We are a start-up that teaches humanoid robots by letting people drive them. We need a wearable arm exoskeleton, worn like a rucksack, that reads both of the operator's arms and pushes back on them.

1. Ten sets a year. The first must reach our operators soon, and we expect changes after each set.
2. On each side it follows a shoulder shrug (25° up, 10° down), the arm lifted 160° forward and 45° back, upper-arm twist of 50° each way, and the elbow from straight to 100°. The direction of lift ranges from 25° across the chest to 120° outward from straight ahead.
3. Arm joints reach 160°/s and the shrug 80°/s.
4. The drives hold a stretched arm of the machine with its glove and 0.1 kg more, without tiring the operator.
5. It measures the force on the upper arm and on the forearm.
6. It runs for 1 hour on a 36 V battery at 90 W average.
7. At most 9.5 kg complete. With arms hanging, the operator walks through a 900 mm doorway.
8. One press cuts every drive and leaves the computer on. Releasing the button starts nothing. The operator can get out unaided.
9. One size is enough: upper arms to 90 mm thick, forearms to 75 mm near the elbow and 60 mm near the wrist.
10. It carries our depth camera (90 x 25 x 25 mm, two M3 holes 45 mm apart), looking from above the head at the work in front, and our 12 V computer (72 x 72 x 45 mm). Gloves and display glasses are bought.
11. Use is indoors and outdoors in dry weather.
12. This is a premium laboratory tool, but money for changes must remain.
13. A small prototype shop builds it. It can't pay for moulds or dies, doesn't work carbon fibre, and has one technician for assembly.

# The design

**What the arms ask of the machine**

1. *Five driven axes a side.* They are rise (shrug), swing (the direction of lift), raise, twist and elbow. I estimate the moving masses at 0.47 kg for the upper arm, 0.22 for the twist linkage, 0.21 for the elbow, 0.25 for the forearm and 0.445 for glove, sensor and load.

2. *Two sizes of bought drive.* Each holds motor, strain wave gear, output bearing, encoders and CAN driver. The large one gives 5 N m rated and 11 peak, the small one 2.4 and 4.8. None has a brake, which would trap the wearer.
   - Raise, arm level: 9.81 x (0.47 x 0.11 + 0.22 x 0.19 + 0.21 x 0.24 + 0.25 x 0.34 + 0.445 x 0.55) = 4.6 N m, so a large drive.
   - Elbow: 9.81 x (0.25 x 0.095 + 0.445 x 0.30) = 1.5 N m, so a small one. Twist asks about the same.

**Lifting a whole arm from the back**

3. *Rise is geared.* I estimate 5.6 N m at the rise axle for a hanging arm and up to 8.6 at full stretch. A large drive straight on the axle gives 5 and fails. A bigger drive there would be heavier, and a bigger geared one has no room: the two motor gears are 51.7 mm across on centres 56 mm apart. So a 29-tooth gear round the motor drives a 53-tooth sector: 5 x 53/29 = 9.1 N m rated, 20.1 peak, at 95°/s. A sector is enough, because the shoulder turns only 42°.

4. *The carrier is the sector.* It is hollow PA12 on two 6804 bearings. Its teeth run on the warm motor gear, which is anodised 6061 and serves as the motor's heat sink. The axle stands 33 mm from the spine, and two raised carriers keep 1 mm between them.

**Turning about a shoulder that can't hold a hinge**

5. *A remote centre.* The wearer's shoulder occupies the place of the swing axis. A plain hinge at the swing motor, 262 mm from the arm's line, would move that line by 2 x 262 x sin 37.5° = 319 mm over 75° of turn. Instead a 150 mm link and a parallel rod carry a C-shaped bow, which only translates. Belts turn the raise housing at the bow's tip 39/27 = 1.444 times as far as the link. The arm's line lies 108 mm inward of that housing, and 108 x 1.444 = 156 nearly cancels the link's 150. With the direction of lift from 30° across to 45° outward, the line stays within about 3 mm fore and aft and 13 mm sideways. At 90° it has drifted about 27 mm back and 32 mm outward.

6. *Closed boxes resist twist.* A stretched arm twists the swing link by about 9 N m. The link is milled 6061 with a bonded 0.8 mm skin. The bow is a printed core of cells between 0.5 mm aluminium skins. Each belt has one idler in a slot with 6 mm of travel and a jack screw.

**Twisting round an arm without a ring**

7. *A double parallelogram.* A curved rail would need more than 60 mm radius and about half a circle, specially made for twenty arms a year. Two 72 mm cranks, a coupler and a guide link, on small standard bearings, turn the elbow housing about the arm's own line and leave the arm free to enter from the side. Cranks and coupler are ribbed 6061. The guide link's lever is 28 mm at mid-travel and 14 mm at 60°, so it carries 4.8 / 0.014 = 343 N at peak. A 7075 bracket takes that at the elbow, so it stays out of the print.

**Touching the wearer**

8. *Open cuffs on force sensors.* A six-axis sensor is the only path between each cuff and its arm plate. The cuffs' openings are about 101 mm on the upper arm and 83 and 69 mm on the forearm.

9. *Stops.* A 6 mm pin limits rise: 20.1 / 0.032 = 628 N at peak. A 5 mm pin limits the elbow, and two lugs limit raise. Without hard stops on swing and twist, a fault of the controller could wrench the wearer's arm. So two lugs under the carrier stop the swing link, on average 18.5 mm along it: 4.8 / 0.0185 = 259 N at peak. Two lugs on the front crank meet the rear crank at 60° of twist. As the cranks' pivots are 64 mm apart, that takes only 4.8 / (0.064 x sin 60°) = 87 N.

**Back, camera and power**

10. *A 20 x 40 slotted mast, 750 mm long.* Back plate, box and pads clamp in its slots, so their heights can change between sets. A printed boom points the camera 37° down, and its axis crosses shoulder height about 0.8 m ahead of the mast.

11. *One box for battery, computer and power board.* The pack holds 36 x 3 = 108 Wh. Each side's drives draw at most 2 x 2.5 + 3 x 1.5 = 9.5 A, behind a 10 A fuse. One stop contact drops the relays and the other the transistors in series with them. A separate start button must latch the relays again.

12. *Cables.* Two leave the box for each side and pass through the hollow rise axle. One returns to the rise motor; the other runs from drive to drive outside the links, with free loops at the joints, to a sensor board under the elbow.

**Making ten sets**

- PETG prints: box, cowl, lead clamps, shoulder and elbow housings, jaws, upper arm and forearm plates, bows, rods, keels and stop housing. PLA gets too soft near motors and computer, and black PLA in strong sun. Bearing seats, pilots and dowel holes are cut afterwards.
- PLA prints: cuffs, pads and boom.
- Sintered PA12: carriers, with a hole to let the powder out.
- Milled 6061: swing links, cranks, couplers. Pockets need round corners. The pivot brackets are milled 7075.
- Turned 7075: axles, rod pins, sleeves, caps, idler posts and pulleys, whose grooves are then milled. Swing pins are turned stainless steel. Spacers, idler rollers and motor gears are turned 6061, and the gears are then hobbed.
- Routed phenolic laminate: back plate, lid, guide links, all flat.
- Laser-cut: aluminium skins and pulley flanges, steel clamp rings, foam. The link skins are then bent.
- Sawn 6063 profile: mast.
- FR4 circuit boards: power board and sensor boards.
- Bought: drives, sensors, bearings, belts, harness, gloves, glasses and the other electronics.

**Assembly and service**

1. Set inserts, dowels and pins; bond the skins.
2. Bolt rise motors and axles to the back plate, and the plate to the mast.
3. Wind the carriers onto their axles, through the helical mesh, and fit the circlips.
4. Fit the swing links, then the jaws, whose bearings slide onto the links' pins by hand. No press force passes the swing drive.
5. Add bows, raise housings and rods, lay the belts and tension them.
6. Fit the arms, then the cuffs.
7. Fit box, boom, harness and gloves.
8. Plug and clamp the sensor leads on each sensor board, and close the elbow housing with it.

The lid opens with twelve screws. A forearm comes off with its six flange screws, once its sensors' leads are unplugged.

**Check against the brief**

- Ten sets, with changes: met in method, as no part made here needs a mould, a die or carbon fibre. The time to the first set and the one technician's hours have to be worked out from delivery times and the steps above.
- Shrug: met, 30° up and 12° down.
- Direction of lift: the drive gives 30° across to 135° outward. Missed with the arm hanging, as it meets the box at an estimated 96 to 119°. The box must get narrower and so deeper; its size has to be worked out.
- Raise forward: met, 180°. Back: about 50° by estimate, less with the shoulder swung forward or the twist linkage set higher for the elbow. Where that falls below 45°, bow or rod must give way; to be worked out over the whole swing, then tested.
- Twist: met, 60° each way.
- Elbow: 115°, but missed near full outward twist, where links meet below an estimated 96°. The twist linkage must stand higher above the elbow until 100° is free, yet still clear the bow with the arm 45° back. Until then the controller keeps the drives out of these corners.
- Speed: on the drives' ratings, the slowest arm joint makes 180°/s and the shrug 95°/s. Not shown on a low battery: if the ratings hold at 36 V, the cut-off at 30 V leaves 150 and 79°/s, short of 160 and 80. The drives' maker must give the speeds there; if they are short, raise and rise need faster windings.
- Holding a stretched arm: met by estimate for twist and elbow. Rise (8.6 against 9.1 N m) and raise (4.6 against 5) have less than a tenth in hand; to be tested with weighed arms. Missed for swing with the shoulder raised: an estimated 3.4 N m against 2.4 rated and 4.8 peak. The wearer shares a long hold until swing gets the large drive, with 5 N m. That adds 0.2 kg in all and asks for larger fuses, for swing stops that bear 11 N m and, as two such drives would touch between raised carriers, for swing axes further out. Rise's load must then be worked out again, as its lever grows.
- Force sensing: met, as a six-axis sensor carries each cuff.
- Running time: 108 / 90 = 1.2 h nominal; to be tested.
- Mass: the budget is 7.4 kg, but the pieces add up to an estimated 8.5 kg, or 8.7 with the large swing drives. That is less than a tenth under 9.5 kg, so not shown: the other changes' mass has to be added, and the set weighed.
- Doorway: met; about 776 mm at the widest swing.
- Stop and restart: met in the circuit, as either contact cuts all ten drives, the computer is fed through another fuse and only the start button latches the relays. But the stop button sits on the back of the box; if a trial shows that the wearer can't reach it, it must move to the front. Exit: straps open by hook-and-loop; to be tested.
- Arm sizes: met, as the cuffs' openings of 101, 83 and 69 mm pass 90, 75 and 60 mm. Link lengths are fixed, so other statures fit less well.
- Camera and computer: both mount, but the view is missed for close work. Hands held in front with the elbows at the sides lie about 75° below the camera's horizon and leave its view: if that is 58° high, as a D435's, it ends at 37 + 29 = 66°. The boom must point it lower and past the glasses; angle and reach are to be tried on a wearer.
- Dry weather: the box has open vents, which dry use allows. Strong sun can heat black parts past PLA's 60 °C, so the bows, keels, rods and stop housing are PETG. That is less stiff; to be tested.
- Price: not costed. Parts and labour have to be priced before release, to show what remains for changes.

The model below doesn't have the narrower box, the higher twist linkage, the large swing drives and the steeper boom yet. I hold back its release until it has.

design.py (build123d, millimetres) builds the pieces and their assembly, and ends with product, the parts list, where each made piece names the folder of its shop programs. Its other words: bodies: what moves as one, the first standing still; joins: how the copies of a body hold; joints: a tree, each at 0 in the pose drawn; stops: copies that meet at the end of a range; loops: pins that close a linkage; couples: gears, screws, belts and cables; cables: drawn only; order: each copy with the way it comes from, and how far; show: about six seconds of the product at work; stands: false if it is held, hung or bolted down; mounted: what a wall, door or bench holds; yearly: how many are made in a year; spec: the ratings, loads, sizes and flows of such a product; drives: what moves each axis; tools: tool points with their payload; tolerances: datums, sizes and fits that matter, by piece. Part 1 of 5:

FILE: design.py
"""A powered two-arm exoskeleton for teleoperation, worn like a rucksack.

The wearer faces -x. Arm sizes are written for the right arm (x rearward, y outward, z up); side = -1 gives the left.
Each arm: rise (A1, through a helical gear pair), swing (A2, a parallelogram that carries the bow, and two belts that
turn the shoulder housing 1.444 times as far), raise (A3), twist (A4, a double parallelogram about the wearer's
upper arm) and elbow (A5).
"""
import math
from collections import defaultdict
from contextlib import contextmanager
from functools import cache

from build123d import *


RIGHT, LEFT = 1, -1
REAR, FRONT, OUT, IN, UP, DOWN = (1, 0, 0), (-1, 0, 0), (0, 1, 0), (0, -1, 0), (0, 0, 1), (0, 0, -1)
CUT = Mode.SUBTRACT

# ---- standard parts
BEARINGS = {"624": (4, 13, 5, 6.9), "688": (8, 16, 5, 10.6), "698": (8, 19, 6, 11.5), "6800": (10, 19, 5, 12.9),
            "6900": (10, 22, 6, 13.8), "6901": (12, 24, 6, 15.8), "6804": (20, 32, 7, 23.8)}  # bore, outside, width, inner ring
PITCH = {2.5: 0.45, 3: 0.5, 4: 0.7, 5: 0.8, 6: 1}
CLEAR = {2.5: 2.9, 3: 3.4, 4: 4.5, 5: 5.5}
CAP_HEAD = {2.5: (4.5, 2.5, 2), 3: (5.5, 3, 2.5), 4: (7, 4, 3)}  # ISO 4762: across, high, key
BUTTON_HEAD = {2.5: (4.7, 1.4, 1.5), 3: (5.7, 1.65, 2), 4: (7.6, 2.2, 2.5), 5: (9.5, 2.75, 3), 6: (10.5, 3.3, 4)}  # ISO 7380
SUNK_HEAD = {3: (6.72, 1.86, 2), 5: (11.2, 3.1, 3)}  # ISO 10642
WASHER = {4: (4.3, 9, 0.8)}  # ISO 7089
LARGE_WASHER = {4: (4.3, 12, 1)}  # ISO 7093
PENNY_WASHER = (4.3, 16, 1.2)
LOCK_NUT = {3: (5.5, 2.4, 4), 4: (7, 3.2, 5), 5: (8, 4.7, 6.2)}  # ISO 10511: across flats, hexagon, whole height
NUT, THIN_NUT = (7, 3.2), (7, 2)  # ISO 4032 and ISO 4035, M4: across flats, high
INSERT_LENGTH = {2.5: 4, 3: 4, 4: 6}
CLIP_D, CLIP_W, CLIP_T, CLIP_BEND, CLIP_HOLE, CLIP_REACH, CLIP_END = 5, 10, 1.2, 1, 4.4, 10.5, 15.5  # nylon P-clip
LEAD_IN, RIB = 0.4, 2.4
PRINT_PLAY, GLUE_GAP, PRESS, DOWEL_PRESS = 0.3, 0.1, 0.06, 0.03  # the last two: how tight a bearing and a dowel sit in a reamed print
SEAT_PLAY = 0.25  # a pair's second seat is so much deeper, so that the printed shoulder can't preload the balls
SLIP, METAL_PRESS, RING_PRESS = 0.05, 0.02, 0.01  # a reamed or bored seat in aluminium: for a pilot, a dowel, and a bearing's outer ring (M7)
MILLED_WALL, MILLED_FLOOR, MILLED_CORNER = 1.2, 1, 2.2  # round and under the pockets of the aluminium links
LINK_SKIN_T, BOW_SKIN_T, SKIN_PLAY = 0.8, 0.5, 0.2  # the bonded skins of swing link and bow

# ---- drive modules: the output face is z = 0, the case lies below it. Bolt circles and pilots
LARGE = dict(d=42, length=48, neck=3, flange=33, pilot=16, circle=26, thread=3, dowel=(4, 12), dowels=26, radial=15, socket=14, seams=(10, 29, 44), grams=240, rated=5, peak=11, amps=2.5)
SMALL = dict(d=32, length=44, neck=2.5, flange=23, pilot=8, circle=16, thread=2.5, dowel=(3, 10), dowels=17.5, radial=7, socket=5, seams=(10, 21, 33, 40), grams=130, rated=2.4, peak=4.8, amps=1.5)
PILOT_H, RADIAL_STEP, RADIAL_DEPTH, RADIAL_HOLE, HEAD_SINK, FLANGE_DEPTH, DOWEL_OUT = 1.5, 45, 4.5, 2.6, 5.2, 6, 4
SOCKET, SOCKET_X, CENTRE_SOCKET = (7.2, 9.2, 6), 4.2, (6.5, 4)  # Micro-Fit 3.0, four poles, 8.5 A; on the rise module's axis, M8 snap-in, 4 A
CLAMP_T, CLAMP_W, CLAMP_GRIP = 1, 6, {"upper arm": 10, "forearm": 24}  # the steel ring under a flange's screws, and the plastic under it

# ---- back frame: heights from the mast's foot
MAST_W, MAST_D, MAST_L, MAST_FOOT = 40, 20, 750, 256.5  # the right glove hangs so far below the mast's foot
SLOT_Y, SLOT_OPEN, SLOT_LIP, SLOT_ROOM, SLOT_DEPTH, SLOT_FLOOR, MAST_PORT, MAST_CORNER = 10, 6.2, 1.6, 11, 6.1, 5.8, 5, (2.3, 2.5)
BOOM_L, BOOM_H, BOOM_WALL, BOOM_SCREW_Z, BRACE = 209, 20, 1.6, -14, 35
NOSE, CAMERA_DIP, NOSE_T, NOSE_ROOF = (-225, -32), 37, 24, 5  # middle of the camera's seat, from the mast's top front edge
CAMERA_L, CAMERA_H, CAMERA_HOLES = 90, 25, 45  # RealSense D435, two M3 in its back
SHOULDER_Z, SHOULDER_Y = 298, 28
PLATE_T, PLATE_HALF, PLATE_Z, PLATE_SCREW_Z = 8, 58, (-40, 68), (-30, 19)
PAD_T, TOP_PAD_HALF, TOP_PAD_Z, TOP_PAD_H, STRAP_Y = 8, 68, 379, 37, 42
WAIST_Z, WAIST_PAD, WAIST_SCREWS = 47, (114, 94), ((-SLOT_Y, 22), (SLOT_Y, -22))
WAIST_BELT = dict(deep=174, wide=264, corner=84, high=80, thick=6)
STRAP_W, STRAP_T, STRAP_END, SPACER_D, EYELET = 36, 3.4, 6, 8, 8.5
WEBBING, EYE_ROOM, CUSHION_T, LUMBAR_CUSHION, STRAP_CUSHION = 2, 18, 10, (90, 72), (36, 26)  # no screw head touches the wearer
STRAP_PATH = [((-30, STRAP_Y, 393), (1, 0, 0)), ((-40, 48, 414), (0.8, 0, 0.6)), ((-74, 68, 437), (0.35, 0.1, 0.9)), ((-120, 86, 439), (-0.1, 0.2, 1)),
              ((-170, 98, 418), (-0.5, 0.15, 0.8)), ((-218, 104, 364), (-0.85, 0.1, 0.5)), ((-243, 108, 285), (-1, 0.15, 0.1)), ((-230, 112, 208), (-0.85, 0.4, -0.3)),
              ((-182, 122, 147), (-0.55, 0.75, -0.35)), ((-112, 138, 124), (-0.1, 0.95, -0.3)), ((-48, 130, 134), (0.5, 0.85, -0.15)), ((-11, 96, 160), (0.9, 0.35, 0)),
              ((-2, 60, 172), (1, 0, 0))]  # the band's middle and the way its back faces

# ---- back box, from the mast's foot
BOX_D, BOX_HALF, BOX_H, BOX_WALL, BOX_FRONT, LID_T = 80, 70, 190, 1.6, 2.5, 2
POD_Y, POD_Z = 90, (8, 150)
LID_SCREWS = [(y, z) for y in (-66, -22, 22, 66) for z in (4, 186)] + [(y, z) for y in (-66, 66) for z in (32, 157)]
BOX_SCREWS = [(y, z) for y in (-SLOT_Y, SLOT_Y) for z in (57, 141)]
STRAP_ANCHOR = (44, 172)
BATTERY, BATTERY_Z, BAY_DEPTH = (72, 95, 41), 8.5, 32  # ten 18650 cells
COMPUTER, COMPUTER_AT, COMPUTER_HOLES, COMPUTER_FOOT = (45, 72, 72), (-26, 98), 40, 7
BOARD, BOARD_T, BOARD_CORNER, BOARD_AT, BOARD_X, BOARD_EDGE = (70, 88), 1.6, 2, (50, 100), 10, 4
MODULE_X, MODULE_Z, MODULE_H, MODULE_T, EAR_T = 11, 167, 30, 18, 2
HUB_Y, HUB_L, CONVERTER_Y, CONVERTER_L, EAR = -27, 48, 35, 34, 4
SWITCH_AT, SWITCH_CUT, START_AT, SOCKET_AT = (58, 125), (19.4, 13), (58, 98), (58, 70)  # x and z in the pod's wall
FAN_AT, FAN_SIDE, FAN_T, FAN_PITCH, FAN_BORE, FAN_HUB, FAN_BASE = (42, 33), 40, 10, 32, 37.4, 21, 2  # a 40 mm fan in the pod's wall
CABLE_SLOT_Y, CABLE_SLOT_Z, CABLE_SLOT = 33, 147, (23, 9)
CABLE_SLOTS = [(way * CABLE_SLOT_Y, CABLE_SLOT_Z) for way in (LEFT, RIGHT)]
PLUGS = {"battery": (0, -38), "switch": (0, -7.5), "converter": (0, 2.5), "stop": (0, 22.5), "start": (0, 29.5), "CAN": (0, 38.5),
         "left arm": (-25, 29), "left rise": (-13, 29), "right rise": (13, 29), "right arm": (25, 29)}  # on the power board
STOP_AT, STOP_W, STOP_BASE, STOP_TOP, STOP_STEP, STOP_H, STOP_WALL = (70, 79), 40, 63, 47, (24, 33), 50, 2
STOP_SCREWS = [(y, z) for y in (-14.5, 14.5) for z in (-26.5, 26.5)]
IMU_BODY, IMU_HOLES, IMU_EAR, IMU_Z = (42, 39, 23), (32, 49), 3, 135

# ---- rise: helical gears, from the back plate's front face
# The motor's gear just holds its module, so the reduction comes from the carrier: the crown of its wheel is a sector about an axle that lies low in it.
MODULE, HELIX, PRESSURE, MOTOR_TEETH, CARRIER_TEETH, IDLE_TEETH, BACKLASH = 1.5, 20, 25, 29, 53, 34, 0.2  # sector and idle teeth are counted as on whole wheels
GEAR_SHIFT, RISE_RATIO = {MOTOR_TEETH: 0.8, CARRIER_TEETH: -0.8, IDLE_TEETH: -0.8}, CARRIER_TEETH / MOTOR_TEETH
GEAR_PITCH = MODULE / math.cos(math.radians(HELIX))
GEAR_CENTRES = GEAR_PITCH * (MOTOR_TEETH + CARRIER_TEETH) / 2
RISE_AXIS = (5, -15)  # outward and up from the middle of the carrier's wheel
MOTOR_Z, MESH_LEAN = RISE_AXIS[1] + math.sqrt(GEAR_CENTRES ** 2 - RISE_AXIS[0] ** 2), math.degrees(math.asin(RISE_AXIS[0] / GEAR_CENTRES))
SECTOR_END, SECTOR_GROOVE, SHOULDER_GAP = 57, 2.8, 1  # its outer end's angle, its V groove's depth, and the room between two raised carriers
CARRIER_REACH = SHOULDER_Y + RISE_AXIS[0] - SHOULDER_GAP / 2
GEAR_X, GEAR_FACE, GEAR_CAP_X, GEAR_CAP_D, GEAR_CAP_T, GEAR_CAP_HOLE, GEAR_SEAT = 9, 40, 60, 44.6, 1, 9, 22.4
GEAR_SCREW_Z = PLATE_T + LARGE["radial"] - GEAR_X
AXLE_FLANGE, AXLE_LAND, AXLE_BORE, AXLE_HOLLOW, AXLE_PILOT_H, AXLE_END = 6, 22, 14, (16, 5), 3, 37.5
RISE_BEARING_X, CIRCLIP = (15, 35), (19, 1.3, 1.2)  # groove, its width and the ring's thickness
CARRIER_X, CARRIER_OUT, CARRIER_IN, CARRIER_TOP, RING_Z, RING_R = 62, 24, -20, -17, (-37, -26), 20
CARRIER_WALL, CARRIER_FRONT, CARRIER_ROOF, POWDER_HOLE = 2.5, 3, -22.5, ((36, 14), 8)  # the carrier is hollow
WHEEL_BORE, WHEEL_BACK, HUB_END, HUB_LIP, CABLE_WAY = 32, 1.5, 44, 29.6, 17  # inside that bore: the wall behind the circlip, the hub's end and lip, the cables' way
WHEEL_ROOM, SECTOR_RIM = 21.5, 5  # the wheel is hollow: radius, and the rim under the working teeth
RISE_PIN, RISE_PIN_R, RISE_PIN_ANGLE = (6, 16), 32, 99  # the end stops' pin, and its place from the axle
RISE_SLOT_END = RISE_PIN[1] + 1
COWL_T, COWL_TOP, COWL_CHEEK, COWL_SCREWS = 1.6, 13, 8, (68, 111)

# ---- swing: heights from the middle of the carrier's wheel
SWING_X, SWING_L, ROD_AT = 97, 150, (-60, 24)
SWING_STOP = (10, 26, 7)  # the carrier's two lugs beside the link at the ends of its swing: from and to along it, and how thick
LINK_TOP, LINK_UNDER, LINK_DEEP, LINK_W, LINK_KEEL, LINK_HUB = -38, -49.5, -64, 26, (70, 128), 30
KEEL_SCREWS, LINK_WALL, LINK_ROOF, LINK_GRIP = [(5, 76), (5, 93)], 1.3, 1, 8
SKIN_SIDES, SKIN_HIGH, SKIN_BEND, SKIN_RELIEF = (11, 113), 11, 0.8, 1.5  # where along the link its skin is bent up, how high and how tightly
EYE_T, EYE_WAY, EYE_SLIT = 4, (6, 5.5), 3.6  # cable eyes
BOW_TOP, BOW_UNDER, BOW_W, EAR_TOP, ROOT_END = -50.5, -72, 28, -65, (17, 16, 8)  # the last: beyond the pivot, half as wide, corner
BOW_WALL, BOW_CELL, BOW_RIB = 3, 26, 1.6
CORE_TOP, CORE_UNDER = BOW_TOP - BOW_SKIN_T, BOW_UNDER + BOW_SKIN_T
PAIR = {"688": 16, **dict.fromkeys(("6800", "6900", "6901"), BOW_TOP - BOW_UNDER)}  # over two bearings and their spacer
JAW_UNDER, JAW_BEARING_Z, JAW_SCREWS, JAW_DOWELS = -61, -60, [(17, 0), (17, 16), (54, 0), (54, 16)], [(27, 4), (45, 4)]
DOWEL_HOLES = {"carrier": (3.1, 5), "jaw": (3 - DOWEL_PRESS, 4)}  # across and deep
ROD_PIN_D, ROD_PIN_L, ROD_PIN_HEAD, ROD_PIN_THREAD = 10, CORE_TOP - BOW_UNDER, (12.5, 1.2), 12  # the rod's two pivots
ROD_BOSS, JAW_BOSS, EAR_RIB = 8, 11.5, 3  # radii round and beside those pins
ROD_W, ROD_TOP, EYE_R, EYE_LIP, SWING_PIN = 12, -63, 9, 1.2, (8, 20)
SWING_PIN_SEAT, SWING_PIN_JOURNAL, SWING_PIN_LEAD = 8.01, (BEARINGS["698"][0] - SLIP, 10), 0.8  # tight in the link; a slip fit in the jaw's 698 bearing, and its length
BAR_1, BAR_2, BEND, BOW_LEAN, BOW_REACH, REACH_LEAN = 96.5, 145, 143.7, 14.6, 187, 86.1
BELT_OFFSET = 53.7  # from the bow's middle bar to the raise axis, with the swing link straight out
BELT_PITCH, BELT_W, BELT_BACK, BELT_LAND, BELT_TOOTH = 5, 9, 1.17, 0.57, 1.94  # HTD 5M; the belt's teeth are drawn without their root fillets
LARGE_TEETH, SMALL_TEETH = 39, 27
GROOVE_DEPTH, GROOVE_R, GROOVE_FLARE, GROOVE_TIP = 2.2, 1.6, 6, 0.5  # HTD 5M
BELT_RATIO = LARGE_TEETH / SMALL_TEETH
LARGE_FLANGE, SMALL_FLANGE, FLANGE_T, PULLEY_FACE, PULLEY_LAND = 66, 47, 1, 10, 1.5
PULLEY_H = FLANGE_T + PULLEY_FACE
LARGE_SLOTS, SMALL_SLOTS = (21, 11, 22, 9.5), (12.5, 9, 13, 8.5)  # four in each pulley, under its flange: radius, width, half their angle, depth
LARGE_CIRCLE, SMALL_CIRCLE, LIGHT_HOLE, PULLEY_PILOT, PULLEY_RECESS = 42, 27, 8, 12, 4
IDLER_D, IDLER_RIM, IDLER_TRAVEL, IDLER_LOBE = 16, 18, 3, 10
JACK_Z, JACK_NUT, JACK_L = -56.5, 10, 12  # a tensioner's jack screw: its height, from the idler to its nut's seat, its length
UPPER_IDLER, CORNER_IDLER, LOWER_IDLER, LAST_IDLER = 13, 34, 3, 8  # how far inside the bow's middle line

# ---- raise and upper arm: from the housing's middle
HOUSING_R, HOUSING_HALF, HOUSING_FOOT, CAP_D, CAP_Y, WINDOW = 29.5, 19, -37, 52, 28, (17, 12, 14.5)
RAISE_FACE, RAISE_SEAT, RAISE_SCREWS = -23, 25.3, (0, 45, 90, 135, 180)
RAISE_LUG, RAISE_LUG_H = (21.7, 27), 8  # the end stops between housing and arm plate: their radii and height
ARM_IN, ARM_OUT, ARM_HALF, ARM_END, SHELF_TOP, COLLAR_TOP, SHELF_RIB_TOP = -45, -29, 34, -176.5, -164, -158, -133
UPPER_SENSOR = dict(d=46, thick=21, circle=39, angles=[a + b for a in (30, 150, 270) for b in (-15, 15)], tool=30)
UPPER_SENSOR_Z, UPPER_BOSS, UPPER_FLOOR, SENSOR_PILOT = -96, (52, -22), -26, 12
ARM_FLOOR = 2  # under the plate's pockets
ARM_ON_BED = 90  # the plate is turned so far to lie along the printer's bed
ARM_LINE = -108  # the wearer's upper arm
UPPER_CUFF = dict(rings=[(-68, 60), (-135, 60)], face=61, spine=7, wide=40, root=5)  # each ring's place and outer radius
RING_W, RING_T, RING_HALF, CUFF_STRAP, CUFF_PAD = 30, 3, 118, (20, 1.4), (4, 30)

# ---- twist: a double parallelogram
CRANK_X, CRANK_Y, CRANK_L, CRANK_R, CRANK_TOP, CRANK_UNDER, CRANK_BOSS = 32, -11, 72, 13, -177.5, -187.5, -195
CRANK_RECESS, CRANK_GRIP, CRANK_WEB, CRANK_RIBS = 23, 4, 3, (8, 64, 3)  # the hub's recess, the metal under the flange's screws and under a nut
LUG, LUG_TOP, LUG_R = (26.5, 9), -188.5, 5.5
TWIST_STOPS, TWIST_STOP_R = (58, 10), 4  # the front crank's two lugs for the ends of the twist range: how far along it, and their radius
COUPLER_TOP, COUPLER_UNDER, PIVOT_R, COUPLER_W, COUPLER_BOW = -204, -214.5, 10.5, 18, 6
COUPLER_RIBS, LEG_RIBS = (8, 56, 2), (7, 95, 5)  # from, to, and how many
GUIDE_T, GUIDE_W, GUIDE_BOW = 5, 10, 7
SLEEVE_FOOT, SLEEVE_COLLAR, SLEEVE_BORE, SLEEVE_SINK, NUT_POCKET, FRONT_NUT_DEPTH = (18, 2), (11, 1), 5.3, 0.5, 18, 7

# ---- elbow and forearm: y from the wearer's arm
ELBOW_X, ELBOW_Z, ELBOW_HALF, ELBOW_TOP, ELBOW_Y, ELBOW_FACE, ELBOW_SEAT = 12, -241, 25, -215.5, (61, 108), 78, 20.5
BRACKET_T, BRACKET_R, BRACKET_ARM, BRACKET_HOLES, POST_THREAD = 5, 11, 5, (15.5, 28), 10  # the elbow's pivot bracket
STOP_PIN, STOP_PIN_R, STOP_PIN_Y = (5, 20), 19, 53  # the elbow's end stop
TAP, TAP_Y, TAP_SCREWS = (48, 44), 84, [(0, -16), (0, 16)]  # the sensor board under the elbow housing
LEAD_X, LEAD_PITCH, BUS_NOTCH = -8.2, 9.8, (11, 13)  # its sensors' sockets, and the way of the bus plug with its latch
TAP_PLUGS = {"bus": (14, 13), **{name: (LEAD_X, (1.5 - k) * LEAD_PITCH) for k, name in enumerate(("upper sensor", "inertial", "glove", "forearm sensor"))}}
LEAD_CLAMP, LEAD_GROOVE, LEAD_SCREWS = (8, 38, 7), (3, 2.6), [(-20.7, -LEAD_PITCH), (-20.7, LEAD_PITCH)]  # on that board's front edge
FORE_Y, FORE_HALF, FORE_SENSOR_Z, FORE_BOSS, FORE_FLOOR, FORE_HUB, FORE_IMU_Z = (50, 59), 25, -127, (-81, 68), 62, 26, -110
FORE_SENSOR = dict(d=36, thick=16, circle=22, angles=[45, 135, 225, 315], tool=22)
FORE_CUFF = dict(rings=[(-98, 50), (-163, 42)], face=46, spine=7, wide=30, root=4)
GLOVE_AT = (14, 0, -292)

SWUNG = {LEFT: 15.8, RIGHT: 15.8 + 2 * 360 / LARGE_TEETH}
RAISED, TWISTED, BENT = {LEFT: 29, RIGHT: 10}, {LEFT: 15, RIGHT: 57}, {LEFT: 58, RIGHT: 45}
# With this long upper arm, links meet before those end: an arm 50 degrees back meets bow or rod, a hanging arm that is swung far the box, and a bent
# forearm that is twisted outward the upper arm. The controller keeps out of these corners
RISE_RANGE, ARM_SWING_RANGE, RAISE_RANGE, TWIST_RANGE, ELBOW_RANGE = (-12, 30), (-30, 135), (-60, 180), (-60, 60), (0, 115)


def polar(r, angle, centre=(0, 0)):
    return centre[0] + r * math.cos(math.radians(angle)), centre[1] + r * math.sin(math.radians(angle))


def ring(circle, count, first=0):
    return [polar(circle / 2, first + k * 360 / count) for k in range(count)]


def heading(p, q):
    return math.degrees(math.atan2(q[1] - p[1], q[0] - p[0]))


def beside(p, q, share, left=0):
    """The point at that share of the way from p to q, and so far to the left of it."""
    return polar(left, heading(p, q) + 90, polar(share * math.dist(p, q), heading(p, q), p))


def pitch_radius(teeth):
    return teeth * BELT_PITCH / (2 * math.pi)


# The bow's pivots, from the end of the swing link
BAR_2_LEAN = BOW_LEAN + 180 - BEND
ROOT = (0, 0)
KNEE = polar(BAR_1, 90 + BOW_LEAN)
CORNER = polar(BAR_2, 90 + BAR_2_LEAN, KNEE)
TIP = polar(BOW_REACH, 90 + REACH_LEAN, KNEE)
BOW_PIVOTS = [(ROOT, "6901"), (KNEE, "6800"), (CORNER, "6800"), (TIP, "6900")]  # each with its pair of bearings
IDLERS = {"upper": beside(ROOT, KNEE, 0.55, UPPER_IDLER), "last": beside(CORNER, TIP, 0.52, LAST_IDLER),
          "corner": polar(CORNER_IDLER, (heading(CORNER, KNEE) + heading(CORNER, TIP)) / 2, CORNER), "lower": beside(KNEE, CORNER, 0.42, LOWER_IDLER)}
IDLER_SLOTS = {"upper": heading(ROOT, KNEE) + 90, "lower": heading(KNEE, CORNER) + 90}  # the two that tension the belts
BOW_EYES = [(beside(KNEE, CORNER, share, BOW_W / 2 + 4), heading(KNEE, CORNER)) for share in (0.24, 0.55)]  # cable eyes
BOW_ON_BED = 74  # the bow is turned so far to lie on the printer's bed
LOWER_PULLEY_Z = BOW_TOP + PULLEY_LAND
UPPER_PULLEY_Z = LOWER_PULLEY_Z + PULLEY_H
ROD_POST = (SWING_X + ROD_AT[0], ROD_AT[1])
ROD_BEARING_Z = BOW_UNDER - WASHER[4][2] - BEARINGS["624"][2]
GUIDE_Z = CRANK_BOSS - WASHER[4][2] - GUIDE_T
COUPLER_PIVOTS = [(-CRANK_X, 0), (CRANK_X, 0), (0, ARM_LINE - CRANK_Y)]  # front crank, rear crank, elbow housing
GUIDE_L = math.dist(COUPLER_PIVOTS[0], COUPLER_PIVOTS[2])
IMU_SCREWS = [(x * IMU_HOLES[0] / 2, y * IMU_HOLES[1] / 2) for x in (-1, 1) for y in (-1, 1)]
BOARD_SCREWS = [(x * (BOARD[0] / 2 - BOARD_EDGE), y * (BOARD[1] / 2 - BOARD_EDGE)) for x in (-1, 1) for y in (-1, 1)]


def arm_swing(swung):
    """How far the raise axis points back from straight out."""
    return BELT_RATIO * swung + BELT_OFFSET - BAR_2_LEAN


SWING_RANGE = [(a - arm_swing(0)) / BELT_RATIO for a in ARM_SWING_RANGE]  # of the swing link


# ======================================================================== sketch and feature helpers
def at_x(x):
    return Plane.YZ.offset(x)


def at_y(y):
    return Plane.XZ.offset(-y)


def at_z(z):
    return Plane.XY.offset(z)


def on_x(x, points):
    return [(x, y, z) for y, z in points]


def on_y(y, points):
    return [(x, y, z) for x, z in points]


def on_z(z, points):
    return [(x, y, z) for x, y in points]


def moved(points, by):
    return [(u + by[0], v + by[1]) for u, v in points]


def opposite(way):
    return tuple(-v for v in way)


def along(point, way, distance):
    return tuple(Vector(point) + Vector(way) * distance)


def disc(centre, r, mode=Mode.ADD):
    with Locations(centre):
        Circle(r, mode=mode)


def rect(us, vs, corner=0, mode=Mode.ADD):
    size = abs(us[1] - us[0]), abs(vs[1] - vs[0])
    with Locations((sum(us) / 2, sum(vs) / 2)):
        RectangleRounded(*size, corner, mode=mode) if corner else Rectangle(*size, mode=mode)


def shape(*corners, mode=Mode.ADD):
    turning = sum(p[0] * q[1] - q[0] * p[1] for p, q in zip(corners, corners[1:] + corners[:1]))
    Polygon(*(corners if turning > 0 else corners[::-1]), align=None, mode=mode)


def bar(p, r, q, s=None):
    """Two circles and the tangents between them."""
    s = r if s is None else s
    way, lean = heading(p, q), math.degrees(math.acos((r - s) / math.dist(p, q)))
    a, b, c, d = polar(r, way - lean, p), polar(s, way - lean, q), polar(s, way + lean, q), polar(r, way + lean, p)
    add(Face(Wire([Edge.make_line(a, b), Edge.make_three_point_arc(b, polar(s, way, q), c), Edge.make_line(c, d), Edge.make_three_point_arc(d, polar(-r, way, p), a)])))


def bent_bar(p, q, bow, width):
    SlotArc(Edge.make_three_point_arc(p, beside(p, q, 0.5, bow), q), width)


def arc_band(centre, inner, outer, start, end):
    a, b, c, d = polar(outer, start, centre), polar(outer, end, centre), polar(inner, end, centre), polar(inner, start, centre)
    middle = (start + end) / 2
    return Face(Wire([Edge.make_three_point_arc(a, polar(outer, middle, centre), b), Edge.make_line(b, c), Edge.make_three_point_arc(c, polar(inner, middle, centre), d), Edge.make_line(d, a)]))


def stop_slot(r, pin, start, end):
    """A pin on the radius r meets its ends at these angles."""
    spare = math.degrees(PRINT_PLAY / r)
    SlotArc(Edge.make_three_point_arc(*[polar(r, angle) for angle in (start + spare, (start + end) / 2, end - spare)]), pin + 2 * PRINT_PLAY)


def pocket(a, b, c, rib=3):
    """A triangle of a truss: it stands half a rib inside its corners' lines."""
    sides = [math.dist(b, c), math.dist(c, a), math.dist(a, b)]
    centre = [sum(s * p[k] for s, p in zip(sides, (a, b, c))) / sum(sides) for k in (0, 1)]
    turning = (b[0] - a[0]) * (c[1] - a[1]) - (c[0] - a[0]) * (b[1] - a[1])
    keep = 1 - rib / 2 * sum(sides) / abs(turning)
    face = Face(Wire.make_polygon([beside(centre, p, keep) for p in ((a, b, c) if turning > 0 else (c, b, a))]))
    add(face.fillet_2d(1, face.vertices()))


def truss(p, q, start, end, width, cells, rib=3):
    """A row of triangular pockets between start and end, measured along the line from p to q."""
    along = [(start + (end - start) * k / (cells + 1)) / math.dist(p, q) for k in range(cells + 2)]
    nodes = [beside(p, q, share, width / 2 * (-1) ** k) for k, share in enumerate(along)]
    for k in range(cells):
        pocket(*nodes[k:k + 3], rib=rib)


def zigzag(line, start, end, count, width):
    """The corners of so many diagonal ribs, which cross line between start and end, measured along it."""
    shares = [(start + (end - start) * k / count) / line.length for k in range(count + 1)]
    return [tuple(line @ share + (line % share).cross(Vector(UP)) * width / 2 * (-1) ** k)[:2] for k, share in enumerate(shares)]


def ribbed(room, bosses, *ribs):
    """What a cutter takes out of room, between round bosses (centre, radius) and rows of diagonal ribs."""
    with BuildSketch(mode=Mode.PRIVATE) as cells_:
        add(room)
        for centre, r in bosses:
            disc(centre, r, CUT)
        for row in ribs:
            for p, q in zip(row, row[1:]):
                add(Location(beside(p, q, 0.5), heading(p, q)) * Face.make_rect(math.dist(p, q) + 4, MILLED_WALL), mode=CUT)
    roomy = [face for face in cells_.faces() if face.area > 40]
    return Sketch([Face(face.outer_wire().offset_2d(-MILLED_CORNER).offset_2d(MILLED_CORNER)) for face in roomy])


def corner_pockets(us, vs, r):
    """A rectangle and its mirror image, less the wall round a bore."""
    for way in (-1, 1):
        rect([way * u for u in us], vs, 1)
    Circle(r, mode=CUT)


def block(xs, ys, zs, mode=Mode.ADD):
    with Locations((sum(xs) / 2, sum(ys) / 2, sum(zs) / 2)):
        Box(abs(xs[1] - xs[0]), abs(ys[1] - ys[0]), abs(zs[1] - zs[0]), mode=mode)


@cache
def turned(*profile):
    """A solid of revolution about z through (radius, z)."""
    return Solid.revolve(Face(Wire.make_polygon([(r, 0, z) for r, z in profile])), 360, Axis.Z)


def boss(points, way, d, height, mode=Mode.ADD):
    with Locations(*[Plane(p, z_dir=way) for p in points]):
        Cylinder(d / 2, height, align=(Align.CENTER, Align.CENTER, Align.MIN), mode=mode)


def bore(points, way, *steps, lead=0):
    """Stepped holes in a face that looks along way; each step is (diameter, depth from the face)."""
    profile, top = [(0, 0)], 0
    for d, depth in steps:
        profile += [(d / 2 + lead, 0), (d / 2, -lead)] if lead and not top else [(d / 2, top)]
        profile.append((d / 2, top := -depth))
    with Locations(*[Plane(p, z_dir=way) for p in points]):
        add(turned(*profile, (0, top)), mode=CUT)


def countersink(points, way, depth):
    bore(points, way, (CLEAR[3], depth), lead=(SUNK_HEAD[3][0] - CLEAR[3]) / 2)


def insert_holes(points, way, d, beyond=2):
    bore(points, way, (d + 1, INSERT_LENGTH[d] + beyond))


def flange_dowels(module, first=0):
    return ring(module["dowels"], 2, first + 90)


def on_flange(face, way, points, height=0):
    return [tuple(Plane(face, x_dir=REAR, z_dir=way).from_local_coords((u, v, height))) for u, v in points]


def flange_holes(module, face, way, back, grip):
    """A printed link's holes for a module's flange. face: its middle; way: toward the module."""
    dowel, long = module["dowel"]
    bore([along(face, way, -back)], opposite(way), (module["circle"] + CLAMP_W + PRINT_PLAY, back - grip))
    bore(on_flange(face, way, ring(module["circle"], 6)), way, (CLEAR[module["thread"]], back))
    bore(on_flange(face, way, flange_dowels(module)), way, (dowel - DOWEL_PRESS, long - DOWEL_OUT + 2), lead=0.2)
    bore([face], way, (module["pilot"] + SLIP, back), lead=LEAD_IN)


def radial_ways(axis, across, angles):
    return [tuple(Vector(across).rotate(Axis((0, 0, 0), axis), angle)) for angle in angles]


def radial_holes(centre, axis, across, angles, seat, outside):
    """Sunk, close holes for the screws that hold a module's case."""
    for way in radial_ways(axis, across, angles):
        bore([along(centre, way, outside)], way, (HEAD_SINK, outside - seat), (RADIAL_HOLE, outside - seat + 6))


def bearing_pair(points, top, bearing, second, below=0, press=PRESS):
    """Two seats with a shoulder between them; second: the face that the later bearing comes from; below: a recess under the lower one."""
    bore_d, outside, width, inner = BEARINGS[bearing]
    bore(on_z(top, points), UP, (outside - press, width + SEAT_PLAY * (second == UP)), (outside - 2, PAIR[bearing] - width), lead=LEAD_IN)
    bore(on_z(top - PAIR[bearing] - below, points), DOWN, (outside - press, width + below + SEAT_PLAY * (second == DOWN)), lead=LEAD_IN)


def cells(p, q, start, end):
    """A row of the bow's cells between start and end, measured along the line from p to q."""
    count = math.ceil((end - start + BOW_RIB) / (BOW_CELL + BOW_RIB))
    pitch = (end - start + BOW_RIB) / count
    with Locations(Location(p, heading(p, q))):
        with Locations(*[(start - BOW_RIB / 2 + (k + 0.5) * pitch, 0) for k in range(count)]):
            RectangleRounded(pitch - BOW_RIB, BOW_W - 2 * BOW_WALL, 1.5)


def handed(part, side):
    return part if side == RIGHT else part.mirror(Plane.XZ)


def helix_turn(teeth, length):
    return math.degrees(length * math.tan(math.radians(HELIX)) / (GEAR_PITCH * teeth / 2))


def gear_tip(teeth):
    return GEAR_PITCH * teeth / 2 + (1 + GEAR_SHIFT[teeth]) * MODULE


def gear_root(teeth):
    return gear_tip(teeth) - 2.25 * MODULE


def gear_teeth(teeth, hand, first):
    """Helical involute teeth along z from 0 to GEAR_FACE; a tooth's middle starts at the angle first."""
    r, alpha = GEAR_PITCH * teeth / 2, math.atan(math.tan(math.radians(PRESSURE)) / math.cos(math.radians(HELIX)))
    base, root, tip = r * math.cos(alpha), gear_root(teeth), gear_tip(teeth)
    thick = (math.pi * GEAR_PITCH - BACKLASH) / 2 + 2 * GEAR_SHIFT[teeth] * MODULE * math.tan(alpha)
    involute = lambda a: math.tan(a) - a
    half = lambda at: math.degrees(thick / (2 * r) + involute(alpha) - involute(math.acos(min(base / at, 1))))
    radii = [root + (tip - root) * k / 5 for k in range(6)]
    edges = []
    for k in range(teeth):
        middle = first + k * 360 / teeth
        rising, falling = ([Vector(polar(at, middle + way * half(at))) for at in radii] for way in (-1, 1))
        edges += [Edge.make_spline(rising), Edge.make_three_point_arc(rising[-1], polar(tip, middle), falling[-1]), Edge.make_spline(falling[::-1]),
                  Edge.make_three_point_arc(falling[0], polar(root, middle + 180 / teeth), polar(root, middle + 360 / teeth - half(root)))]
    return Solid.extrude_linear_with_rotation(Face(Wire(edges)), (0, 0, 0), (0, 0, GEAR_FACE), hand * helix_turn(teeth, GEAR_FACE))


def gear_groove(teeth, depth):
    """The V round a gear in which the heads of the module's screws pass."""
    tip, z = gear_tip(teeth), GEAR_SCREW_Z
    return turned((tip - depth, z), (tip + 1, z + depth + 1), (tip + 1, z - depth - 1))


def belt_path(wheels):
    """For wheels (centre, pitch radius; negative on the belt's back): each one's wrap as (heading in, turn), and the run that follows it."""
    pairs = list(zip(wheels, wheels[1:] + wheels[:1]))
    ways = [heading(p, q) + math.degrees(math.asin((r - s) / math.dist(p, q))) for (p, r), (q, s) in pairs]
    turns = [(ways[k] - ways[k - 1]) % 360 - 360 * (r < 0) for k, (p, r) in enumerate(wheels)]
    return [(p, r, ways[k - 1], turns[k], math.sqrt(math.dist(p, q) ** 2 - (r - s) ** 2)) for k, ((p, r), (q, s)) in enumerate(pairs)]


def belt_length(wheels):
    return sum(r * math.radians(turn) + run for p, r, way, turn, run in belt_path(wheels))


def belt_point(path, s, out):
    """So far along the pitch line, and so far toward the belt's back."""
    while True:
        for p, r, way, turn, run in path:
            wrap = r * math.radians(turn)
            if s <= wrap + run:
                return polar(max(s - wrap, 0), way + turn, polar(r + out, way - 90 + turn * min(s / wrap, 1), p))
            s -= wrap + run


BACK_RADIUS = -IDLER_D / 2 - BELT_BACK
UPPER_WHEELS = [(ROOT, pitch_radius(LARGE_TEETH)), (KNEE, pitch_radius(SMALL_TEETH)), (IDLERS["upper"], BACK_RADIUS)]
LOWER_WHEELS = [(p, pitch_radius(SMALL_TEETH)) for p in (KNEE, CORNER, TIP)] + [(IDLERS[k], BACK_RADIUS) for k in ("last", "corner", "lower")]


# ======================================================================== back frame
def mast_section():
    """The 20 x 40 profile with six 6 mm slots, about its middle."""
    outer, lip = MAST_D / 2, MAST_D / 2 - SLOT_LIP
    half = [(outer, SLOT_OPEN / 2), (lip, SLOT_OPEN / 2), (lip, SLOT_ROOM / 2), (lip - 1.7, SLOT_ROOM / 2), (outer - SLOT_DEPTH, SLOT_FLOOR / 2)]
    slot = half + [(u, -v) for u, v in half[::-1]]
    with BuildSketch() as section:
        RectangleRounded(MAST_D, MAST_W, 1.5)
        for way in (-1, 1):
            shape(*[(v, way * (SLOT_Y + u)) for u, v in slot], mode=CUT)
            for y in (-SLOT_Y, SLOT_Y):
                shape(*[(way * u, y + v) for u, v in slot], mode=CUT)
            disc((0, way * SLOT_Y), MAST_PORT / 2, CUT)
        with GridLocations(MAST_D - 2 * MAST_CORNER[0], MAST_W - 2 * MAST_CORNER[0], 2, 2):
            Circle(MAST_CORNER[1] / 2, mode=CUT)
        void = [(lip, 2.9), (lip - 2.4, 2.9), (2.8, 6.1)]
        shape(*void, *[(-u, v) for u, v in void[::-1]], *[(-u, -v) for u, v in void], *[(u, -v) for u, v in void[::-1]], mode=CUT)
    return section.sketch


@cache
def make_mast():
    with BuildPart() as mast:
        extrude(mast_section(), amount=MAST_L)
        bore([(MAST_D / 2, y, MAST_L + BOOM_SCREW_Z) for y in (-SLOT_Y, SLOT_Y)], REAR, (CLEAR[3], MAST_D))
    return mast.part


CAMERA_SEAT = Plane((NOSE[0], 0, NOSE[1]), x_dir=OUT, z_dir=(polar(1, 180 + CAMERA_DIP)[0], 0, polar(1, 180 + CAMERA_DIP)[1]))
CAMERA_SCREWS, CAMERA_FLANGE = [(-CAMERA_HOLES / 2, 0), (CAMERA_HOLES / 2, 0)], 3


@cache
def make_boom():
    upper, lower = (polar(way * NOSE_T / 2, 90 + CAMERA_DIP, NOSE) for way in (1, -1))
    with BuildPart() as boom:
        with BuildSketch(at_y(-MAST_W / 2)):
            shape((0, 0), (-BOOM_L, 0), upper, lower, (10 - BOOM_L, -BOOM_H), (-BRACE, -BOOM_H), (0, -BOOM_H - BRACE))
        extrude(amount=MAST_W, dir=OUT)
        with BuildSketch(CAMERA_SEAT):
            SlotCenterToCenter(CAMERA_HOLES, 10)
        extrude(amount=-CAMERA_FLANGE)
        with BuildSketch(at_z(-BOOM_WALL)):  # a channel, open below
            for start, end in ((-3, -73), (-74.6, -134), (-135.6, -198)):
                rect((start, end), (BOOM_WALL - MAST_W / 2, MAST_W / 2 - BOOM_WALL), 3)
        extrude(amount=-BOOM_H - BRACE, mode=CUT)
        for y in (-SLOT_Y, SLOT_Y):
            block((0, -10), (y - 4.5, y + 4.5), (0, BOOM_SCREW_Z - 4.5))
        with BuildSketch(at_y(CAMERA_FLANGE - MAST_W / 2)):  # the nose is hollow behind the camera's seat
            seat = [polar(CAMERA_FLANGE, CAMERA_DIP, beside(upper, lower, share)) for share in (0.1, 1.2)]
            shape((-200, -NOSE_ROOF), (-2.5 - BOOM_L, -NOSE_ROOF), *seat, (-200, seat[1][1]))
        extrude(amount=MAST_W - 2 * CAMERA_FLANGE, dir=OUT, mode=CUT)
        block((-14, -190), (-6.5, 6.5), (-4, -11), CUT)  # the camera's cable passes the ribs
        for y in (-SLOT_Y, SLOT_Y):  # tongues in the mast's slots
            block((0, SLOT_LIP), (y - 2.9, y + 2.9), (0, BOOM_SCREW_Z + 5))
        insert_holes([(0, y, BOOM_SCREW_Z) for y in (-SLOT_Y, SLOT_Y)], REAR, 3, 4)
        bore([tuple(CAMERA_SEAT.from_local_coords((u, v, -70))) for u, v in CAMERA_SCREWS], tuple(-CAMERA_SEAT.z_dir), (6.2, 70 - CAMERA_FLANGE), (CLEAR[3], 70))
        bore([(6 - BOOM_L, MAST_W / 2, -7)], OUT, (5, MAST_W))
    return boom.part


PLATE_CENTRES = [(way * (SHOULDER_Y + y), z) for way in (-1, 1) for y, z in (RISE_AXIS, (0, MOTOR_Z))]
PLATE_BOLTS = [p for centre in PLATE_CENTRES for p in moved(ring(LARGE["circle"], 6, 30), centre)]
PLATE_DOWELS = [p for y in (-SHOULDER_Y, SHOULDER_Y) for p in moved(flange_dowels(LARGE, 90), (y, MOTOR_Z))]
RISE_PIN_AT = polar(RISE_PIN_R, RISE_PIN_ANGLE, RISE_AXIS)
PLATE_PINS = [(way * (SHOULDER_Y + RISE_PIN_AT[0]), RISE_PIN_AT[1]) for way in (-1, 1)]
PLATE_SCREWS = [(y, z) for y in (-SLOT_Y, SLOT_Y) for z in PLATE_SCREW_Z]

PLATE_BOLT_SINK, PLATE_SCREW_SINK, PLATE_FLOOR = (6, 3.2), (8, 2.6), 1.2
PLATE_POCKETS = [([way * y for y in ys], zs) for way in (-1, 1) for ys, zs in (((38, 55), (4, 31)), ((46.5, 55), (33.5, 65)))]
PLATE_POCKETS += [((-14, 14), (-24, 13)), ((-9, 9), (25, 65))]


@cache
def make_back_plate():
    """Lies flat: x across the back, y up, z rearward."""
    with BuildPart() as plate:
        with BuildSketch():
            rect((-PLATE_HALF, PLATE_HALF), PLATE_Z, 3)
        extrude(amount=PLATE_T)
        with BuildSketch():  # pockets toward the wearer, clear of the mast's edges and the four flanges
            for ys, zs in PLATE_POCKETS:
                rect(ys, zs, 3.5)
        extrude(amount=PLATE_T - PLATE_FLOOR, mode=CUT)
        bore(on_z(PLATE_T, PLATE_CENTRES), UP, (LARGE["pilot"] + SLIP, PLATE_T), lead=LEAD_IN)
        bore(on_z(PLATE_T, PLATE_DOWELS), UP, (LARGE["dowel"][0] - DOWEL_PRESS, PLATE_T))
        bore(on_z(PLATE_T, PLATE_PINS), UP, (RISE_PIN[0] - DOWEL_PRESS, PLATE_T))
        bore(on_z(0, PLATE_BOLTS), DOWN, PLATE_BOLT_SINK, (CLEAR[3], PLATE_T))
        bore(on_z(PLATE_T, PLATE_SCREWS), UP, PLATE_SCREW_SINK, (CLEAR[4], PLATE_T))
    return plate.part


PAD_SEAT, TOP_PAD_SCREWS = 5.5, [(-SLOT_Y, 0), (SLOT_Y, 0)]


@cache
def make_shoulder_pad():
    with BuildPart() as pad:
        with BuildSketch(at_x(0)) as outline:
            Rectangle(2 * TOP_PAD_HALF, TOP_PAD_H)
            fillet(outline.vertices().group_by(Axis.Y)[0], TOP_PAD_H - 4)
            fillet(outline.vertices().group_by(Axis.Y)[-1], 2)
        extrude(amount=-PAD_T)
        chamfer(pad.faces().sort_by(Axis.X)[0].edges(), 1.5)
        fillet(pad.faces().sort_by(Axis.X)[-1].edges(), 1.5)
        with BuildSketch(at_x(0)):  # pockets against the mast
            for way in (-1, 1):
                rect((-17, 17), (way * 7, way * (TOP_PAD_H / 2 - RIB)), 3)
        extrude(amount=RIB - PAD_T, mode=CUT)
        bore(on_x(-PAD_T, TOP_PAD_SCREWS), FRONT, (8.2, PAD_T - PAD_SEAT), (CLEAR[4], PAD_T))
        insert_holes([(-PAD_T, y, 0) for y in (-STRAP_Y, STRAP_Y)], FRONT, 4, 1.25)
    return pad.part


@cache
def make_waist_pad():
    with BuildPart() as pad:
        with BuildSketch(at_x(0)):
            RectangleRounded(*WAIST_PAD, 5)
        extrude(amount=-PAD_T)
        chamfer(pad.faces().sort_by(Axis.X)[0].edges(), 1.5)
        with BuildSketch(at_x(0)):  # pockets beside the mast and between the screws
            rect((-17, 17), (-14, 14), 3)
            for way in (-1, 1):
                rect((-2 * way, 17 * way), (17 * way, 43.5 * way), 3)
                rect((-4.5 * way, -17 * way), (31 * way, 43.5 * way), 3)
            for y in (-38, 38):
                for z in (-22.5, 22.5):
                    rect((y - 16, y + 16), (z - 21, z + 21), 3)
        extrude(amount=1.5 - PAD_T, mode=CUT)
        bore(on_x(0, WAIST_SCREWS), REAR, (CLEAR[4], PAD_T))
    return pad.part


def box_outline(inset=0):
    pod = [(BOX_HALF - inset, POD_Z[0] + inset), (POD_Y - inset, POD_Z[0] + inset), (POD_Y - inset, POD_Z[1] - inset), (BOX_HALF - inset, POD_Z[1] - inset)]
    return [(inset - BOX_HALF, inset), (BOX_HALF - inset, inset), *pod, (BOX_HALF - inset, BOX_H - inset), (inset - BOX_HALF, BOX_H - inset)]


COMPUTER_SCREWS = moved([(0, -COMPUTER_HOLES / 2), (0, COMPUTER_HOLES / 2)], COMPUTER_AT)
MODULE_SCREWS = [(y + way * (length / 2 + EAR), MODULE_Z + way * 9) for y, length in ((HUB_Y, HUB_L), (CONVERTER_Y, CONVERTER_L)) for way in (-1, 1)]
FAN_SCREWS = [(u * FAN_PITCH / 2, v * FAN_PITCH / 2) for u in (-1, 1) for v in (-1, 1)]
STRAP_ANCHORS = [(way * STRAP_ANCHOR[0], STRAP_ANCHOR[1]) for way in (LEFT, RIGHT)]


@cache
def make_box():
    bay_y, bay_z = BATTERY[1] / 2 + PRINT_PLAY, (BATTERY_Z, BATTERY_Z + BATTERY[2] + PRINT_PLAY)
    with BuildPart() as box:
        with BuildSketch(at_x(0)):
            shape(*box_outline())
        extrude(amount=BOX_D)
        with BuildSketch(at_x(BOX_FRONT)):
            shape(*box_outline(BOX_WALL))
        extrude(amount=BOX_D, mode=CUT)
        with BuildSketch(at_x(BOX_WALL)):  # away from the mast, the battery and the grommets the front is as thin as the walls
            rect((BOX_WALL - BOX_HALF, -MAST_W / 2), (bay_z[1] + 3, CABLE_SLOT_Z - 9))
            rect((POD_Y - BOX_WALL, MAST_W / 2), (bay_z[1] + 3, CABLE_SLOT_Z - 9))
            rect((POD_Y - BOX_WALL, bay_y + 3), (POD_Z[0] + BOX_WALL, bay_z[1] + 3))
            rect((BOX_WALL - BOX_HALF, -bay_y - 3), (BOX_WALL, bay_z[1] + 3))
        extrude(amount=BOX_FRONT - BOX_WALL, mode=CUT)
        with BuildSketch(at_x(BOX_FRONT)):  # the four corners of the battery's bay
            rect((-bay_y - BOX_WALL, bay_y + BOX_WALL), (bay_z[0] - BOX_WALL, bay_z[1] + BOX_WALL))
            rect((-bay_y, bay_y), bay_z, mode=CUT)
            rect((20 - bay_y, bay_y - 20), (0, BOX_H), mode=CUT)
            rect((-BOX_HALF, BOX_HALF), (bay_z[0] + 10, bay_z[1] - 10), mode=CUT)
        extrude(amount=BAY_DEPTH)
        with Locations(*[Plane(p, z_dir=REAR) for p in on_x(0, LID_SCREWS)]):
            add(turned((0, 0), (2.6, 0), (2.6, BOX_D - 14), (3.8, BOX_D - 12), (3.8, BOX_D), (0, BOX_D)))
        for y, z in LID_SCREWS:  # the posts in the corners fill them
            if abs(y) > BOX_HALF - 5 and not POD_Z[0] < z < BOX_H - 5:
                block((0, BOX_D), (y, math.copysign(BOX_HALF, y)), (z, 0 if z < POD_Z[0] else BOX_H))
        boss(on_x(0, moved(BOARD_SCREWS, BOARD_AT)), REAR, 7.6, BOARD_X)
        boss(on_x(0, MODULE_SCREWS), REAR, 8, MODULE_X)
        boss(on_x(0, STRAP_ANCHORS), REAR, 12, MODULE_X)
        for y, z in STRAP_ANCHORS:  # ribs lead each strap's pull into the side and top walls
            block((0, MODULE_X), (y, math.copysign(BOX_HALF, y)), (z - RIB / 2, z + RIB / 2))
            block((0, MODULE_X), (y - RIB / 2, y + RIB / 2), (z, BOX_H))
        boss(on_x(0, COMPUTER_SCREWS), REAR, 18, COMPUTER_FOOT)
        insert_holes(on_x(BOX_D, LID_SCREWS), REAR, 2.5, 3)
        insert_holes(on_x(BOARD_X, moved(BOARD_SCREWS, BOARD_AT)) + on_x(MODULE_X, MODULE_SCREWS), REAR, 3)
        insert_holes(on_x(0, STRAP_ANCHORS), FRONT, 4)
        bore(on_x(0, COMPUTER_SCREWS), FRONT, (CLEAR[3], COMPUTER_FOOT))
        bore(on_x(0, BOX_SCREWS), FRONT, (CLEAR[4], BOX_FRONT))
        bore(on_y(POD_Y, [SOCKET_AT]), OUT, (12.2, BOX_WALL))
        bore(on_y(POD_Y, [START_AT]), OUT, (START_BUTTON["barrel"] + 0.2, BOX_WALL))
        with BuildSketch(at_y(POD_Y)):
            with Locations(SWITCH_AT):
                Rectangle(*SWITCH_CUT)
            for z in range(-15, 16, 5):  # the fan's grille
                with Locations(moved([(0, z)], FAN_AT)):
                    SlotOverall(round(math.sqrt(FAN_BORE ** 2 - 4 * z ** 2)), 3.4)
        extrude(amount=BOX_WALL, dir=IN, mode=CUT)
        bore(on_y(POD_Y, moved(FAN_SCREWS, FAN_AT)), OUT, (CLEAR[3], BOX_WALL))
        with BuildSketch(at_x(0)):  # the cables leave beside the mast, and air comes in behind the computer
            with Locations(*CABLE_SLOTS):
                SlotOverall(*CABLE_SLOT)
            with Locations((-49, COMPUTER_AT[1])):
                with GridLocations(0, 7, 1, 9):
                    SlotOverall(24, 3)
        extrude(amount=BOX_FRONT, mode=CUT)
    return box.part


LID_IMU_SCREWS = moved(IMU_SCREWS, (0, IMU_Z))
LID_CABLE_HOLES, LID_SLOT = [((0, IMU_Z - 49), 9), (STOP_AT, 12)], ((0, IMU_Z + 29), 13, 5)
LID_POCKET_DEPTH, LID_POCKETS = 0.8, [((-60, -24), (52, 112)), ((-60, -24), (116, 180)), ((24, 60), (120, 180)), ((-20, 20), (52, 76)), ((-11, 11), (98, 153))]


@cache
def make_lid():
    """Lies flat: x across the back, y up, z rearward."""
    with BuildPart() as lid:
        with BuildSketch() as outline:
            shape(*box_outline())
            fillet(outline.vertices(), 2)
            with Locations(LID_SLOT[0]):
                SlotOverall(*LID_SLOT[1:], rotation=90, mode=CUT)
        extrude(amount=LID_T)
        with BuildSketch():  # pockets inside, away from the battery's pad and the stop button
            for ys, zs in LID_POCKETS:
                rect(ys, zs, 6)
        extrude(amount=LID_POCKET_DEPTH, mode=CUT)
        bore(on_z(LID_T, LID_SCREWS), UP, (CLEAR[2.5], LID_T))
        bore(on_z(LID_T, LID_IMU_SCREWS + moved(STOP_SCREWS, STOP_AT)), UP, (CLEAR[3], LID_T))
        for centre, d in LID_CABLE_HOLES:
            bore(on_z(LID_T, [centre]), UP, (d, LID_T))
    return lid.part


BATTERY_PAD = (80, 30, 8)  # the lid squeezes it by 30%


def foam_pad(wide, high, thick, corner):
    with BuildPart() as pad:
        with BuildSketch():
            RectangleRounded(wide, high, corner)
        extrude(amount=thick)
    return pad.part


@cache
def make_battery_pad():
    return foam_pad(*BATTERY_PAD, 3)


@cache
def make_lumbar_cushion():
    return foam_pad(*LUMBAR_CUSHION, CUSHION_T, 10)


@cache
def make_strap_cushion():
    return foam_pad(*STRAP_CUSHION, CUSHION_T, 5)


@cache
def make_stop_housing():
    def profile(inset):
        half = [(0, STOP_BASE / 2 - inset), (STOP_STEP[0] - inset / 2, STOP_BASE / 2 - inset), (STOP_STEP[1] - inset / 2, STOP_TOP / 2 - inset), (STOP_H - inset, STOP_TOP / 2 - inset)]
        return half + [(x, -z) for x, z in half[::-1]]

    with BuildPart() as room:
        with BuildSketch(at_y(STOP_WALL - STOP_W / 2)):
            shape(*profile(STOP_WALL))
        extrude(amount=STOP_W - 2 * STOP_WALL, dir=OUT)
        boss(on_x(0, STOP_SCREWS), REAR, 8, STOP_H, CUT)
    with BuildPart() as housing:
        with BuildSketch(at_y(-STOP_W / 2)):
            shape(*profile(0))
        extrude(amount=STOP_W, dir=OUT)
        add(room.part, mode=CUT)
        insert_holes(on_x(0, STOP_SCREWS), FRONT, 3, 3)
        bore([(STOP_H, 0, 0)], REAR, (16.2, STOP_WALL))
    return housing.part


def bare_board(size, screws, hole):
    with BuildPart() as board:
        with BuildSketch():
            RectangleRounded(*size, BOARD_CORNER)
            with Locations(*screws):
                Circle(hole / 2, mode=CUT)
        extrude(amount=BOARD_T)
    return board.part


@cache
def make_power_board():
    return bare_board(BOARD, BOARD_SCREWS, 3.2)


@cache
def make_sensor_board():
    return bare_board(TAP, TAP_SCREWS + LEAD_SCREWS, 2.7)


# ======================================================================== rise
AXLE_GROOVE_Z = RISE_BEARING_X[1] + BEARINGS["6804"][2] - PLATE_T
AXLE_PROFILE = [(AXLE_BORE / 2, LEAD_IN - AXLE_PILOT_H), (AXLE_BORE / 2 + LEAD_IN, -AXLE_PILOT_H), (LARGE["pilot"] / 2 - LEAD_IN, -AXLE_PILOT_H), (LARGE["pilot"] / 2, LEAD_IN - AXLE_PILOT_H), (LARGE["pilot"] / 2, 0),
                (LARGE["flange"] / 2, 0), (LARGE["flange"] / 2, AXLE_FLANGE), (AXLE_LAND / 2, AXLE_FLANGE), (AXLE_LAND / 2, RISE_BEARING_X[0] - PLATE_T),
                (10, RISE_BEARING_X[0] - PLATE_T), (10, AXLE_END - LEAD_IN), (10 - LEAD_IN, AXLE_END),
                (AXLE_HOLLOW[0] / 2 + LEAD_IN, AXLE_END), (AXLE_HOLLOW[0] / 2, AXLE_END - LEAD_IN), (AXLE_HOLLOW[0] / 2, AXLE_HOLLOW[1]), (AXLE_BORE / 2, AXLE_HOLLOW[1] - 0.6)]


@cache
def make_rise_axle():
    with BuildPart() as axle:
        add(turned(*AXLE_PROFILE))
        with BuildSketch(at_z(AXLE_GROOVE_Z)):  # DIN 471 groove for a 20 mm shaft
            Circle(11)
            Circle(CIRCLIP[0] / 2, mode=CUT)
        extrude(amount=CIRCLIP[1], mode=CUT)
        bore(on_z(0, ring(LARGE["circle"], 6, 30)), DOWN, (3, AXLE_FLANGE))
    return axle.part


RISE_SEAT, RISE_SEAT_END = BEARINGS["6804"][1] - PRESS, RISE_BEARING_X[1] + BEARINGS["6804"][2]
RISE_SPACER_D, RISE_SPACER_L, RISE_SPACER_LEAD = RISE_SEAT - GLUE_GAP, RISE_BEARING_X[1] - RISE_BEARING_X[0] - BEARINGS["6804"][2], 0.3


@cache
def make_rise_spacer():
    """Both bearings enter the carrier from the front. This ring is bonded between their outer rings with epoxy, and takes the helix's thrust."""
    with BuildPart() as ring_:
        boss([(0, 0, 0)], UP, RISE_SPACER_D, RISE_SPACER_L)
        chamfer(ring_.edges().filter_by(GeomType.CIRCLE), RISE_SPACER_LEAD)
        bore([(0, 0, 0)], DOWN, (HUB_LIP, RISE_SPACER_L))
    return ring_.part


GEAR_SCREWS = list(range(RADIAL_STEP, 360, RADIAL_STEP))  # none faces the carrier, whose teeth are wound in there
GEAR_L, GEAR_TIP, GEAR_BORE_L = GEAR_CAP_X - GEAR_X, gear_tip(MOTOR_TEETH), PLATE_T + LARGE["length"] - GEAR_X
GEAR_GROOVE, GEAR_RELIEF = 2, LARGE["d"] - 2


@cache
def make_motor_gear():
    """Along z from its open end; a tooth gap looks along x there. It sits on the rise module's case with thermal paste, and is its heat sink."""
    cap = GEAR_CAP_D / 2
    with BuildPart() as gear:
        add(gear_teeth(MOTOR_TEETH, 1, 180 / MOTOR_TEETH))
        add(turned((cap, GEAR_FACE), (GEAR_TIP + 0.5, GEAR_FACE), (GEAR_TIP + 0.5, GEAR_FACE - (GEAR_TIP + 0.5 - cap))), mode=CUT)
        add(turned((0, GEAR_FACE - 1), (cap, GEAR_FACE - 1), (cap, GEAR_L - 0.5), (cap - 0.5, GEAR_L), (0, GEAR_L)))
        add(gear_groove(MOTOR_TEETH, GEAR_GROOVE), mode=CUT)
        bore([(0, 0, 0)], DOWN, (LARGE["d"] + SLIP, GEAR_BORE_L), (GEAR_RELIEF, GEAR_L - GEAR_CAP_T), (GEAR_CAP_HOLE, GEAR_L), lead=LEAD_IN)
        radial_holes((0, 0, GEAR_SCREW_Z), UP, REAR, GEAR_SCREWS, GEAR_SEAT, GEAR_TIP + 1)
    return gear.part


SWING_SCREWS, SMALL_SEAT = (-90, -45, 0, 45, 90), SMALL["d"] / 2 + 2.25


CARRIER_SECTION = (CARRIER_OUT, CARRIER_TOP), (CARRIER_OUT, BOW_TOP), (-8, BOW_TOP), (CARRIER_IN, RING_Z[0]), (CARRIER_IN, CARRIER_TOP)
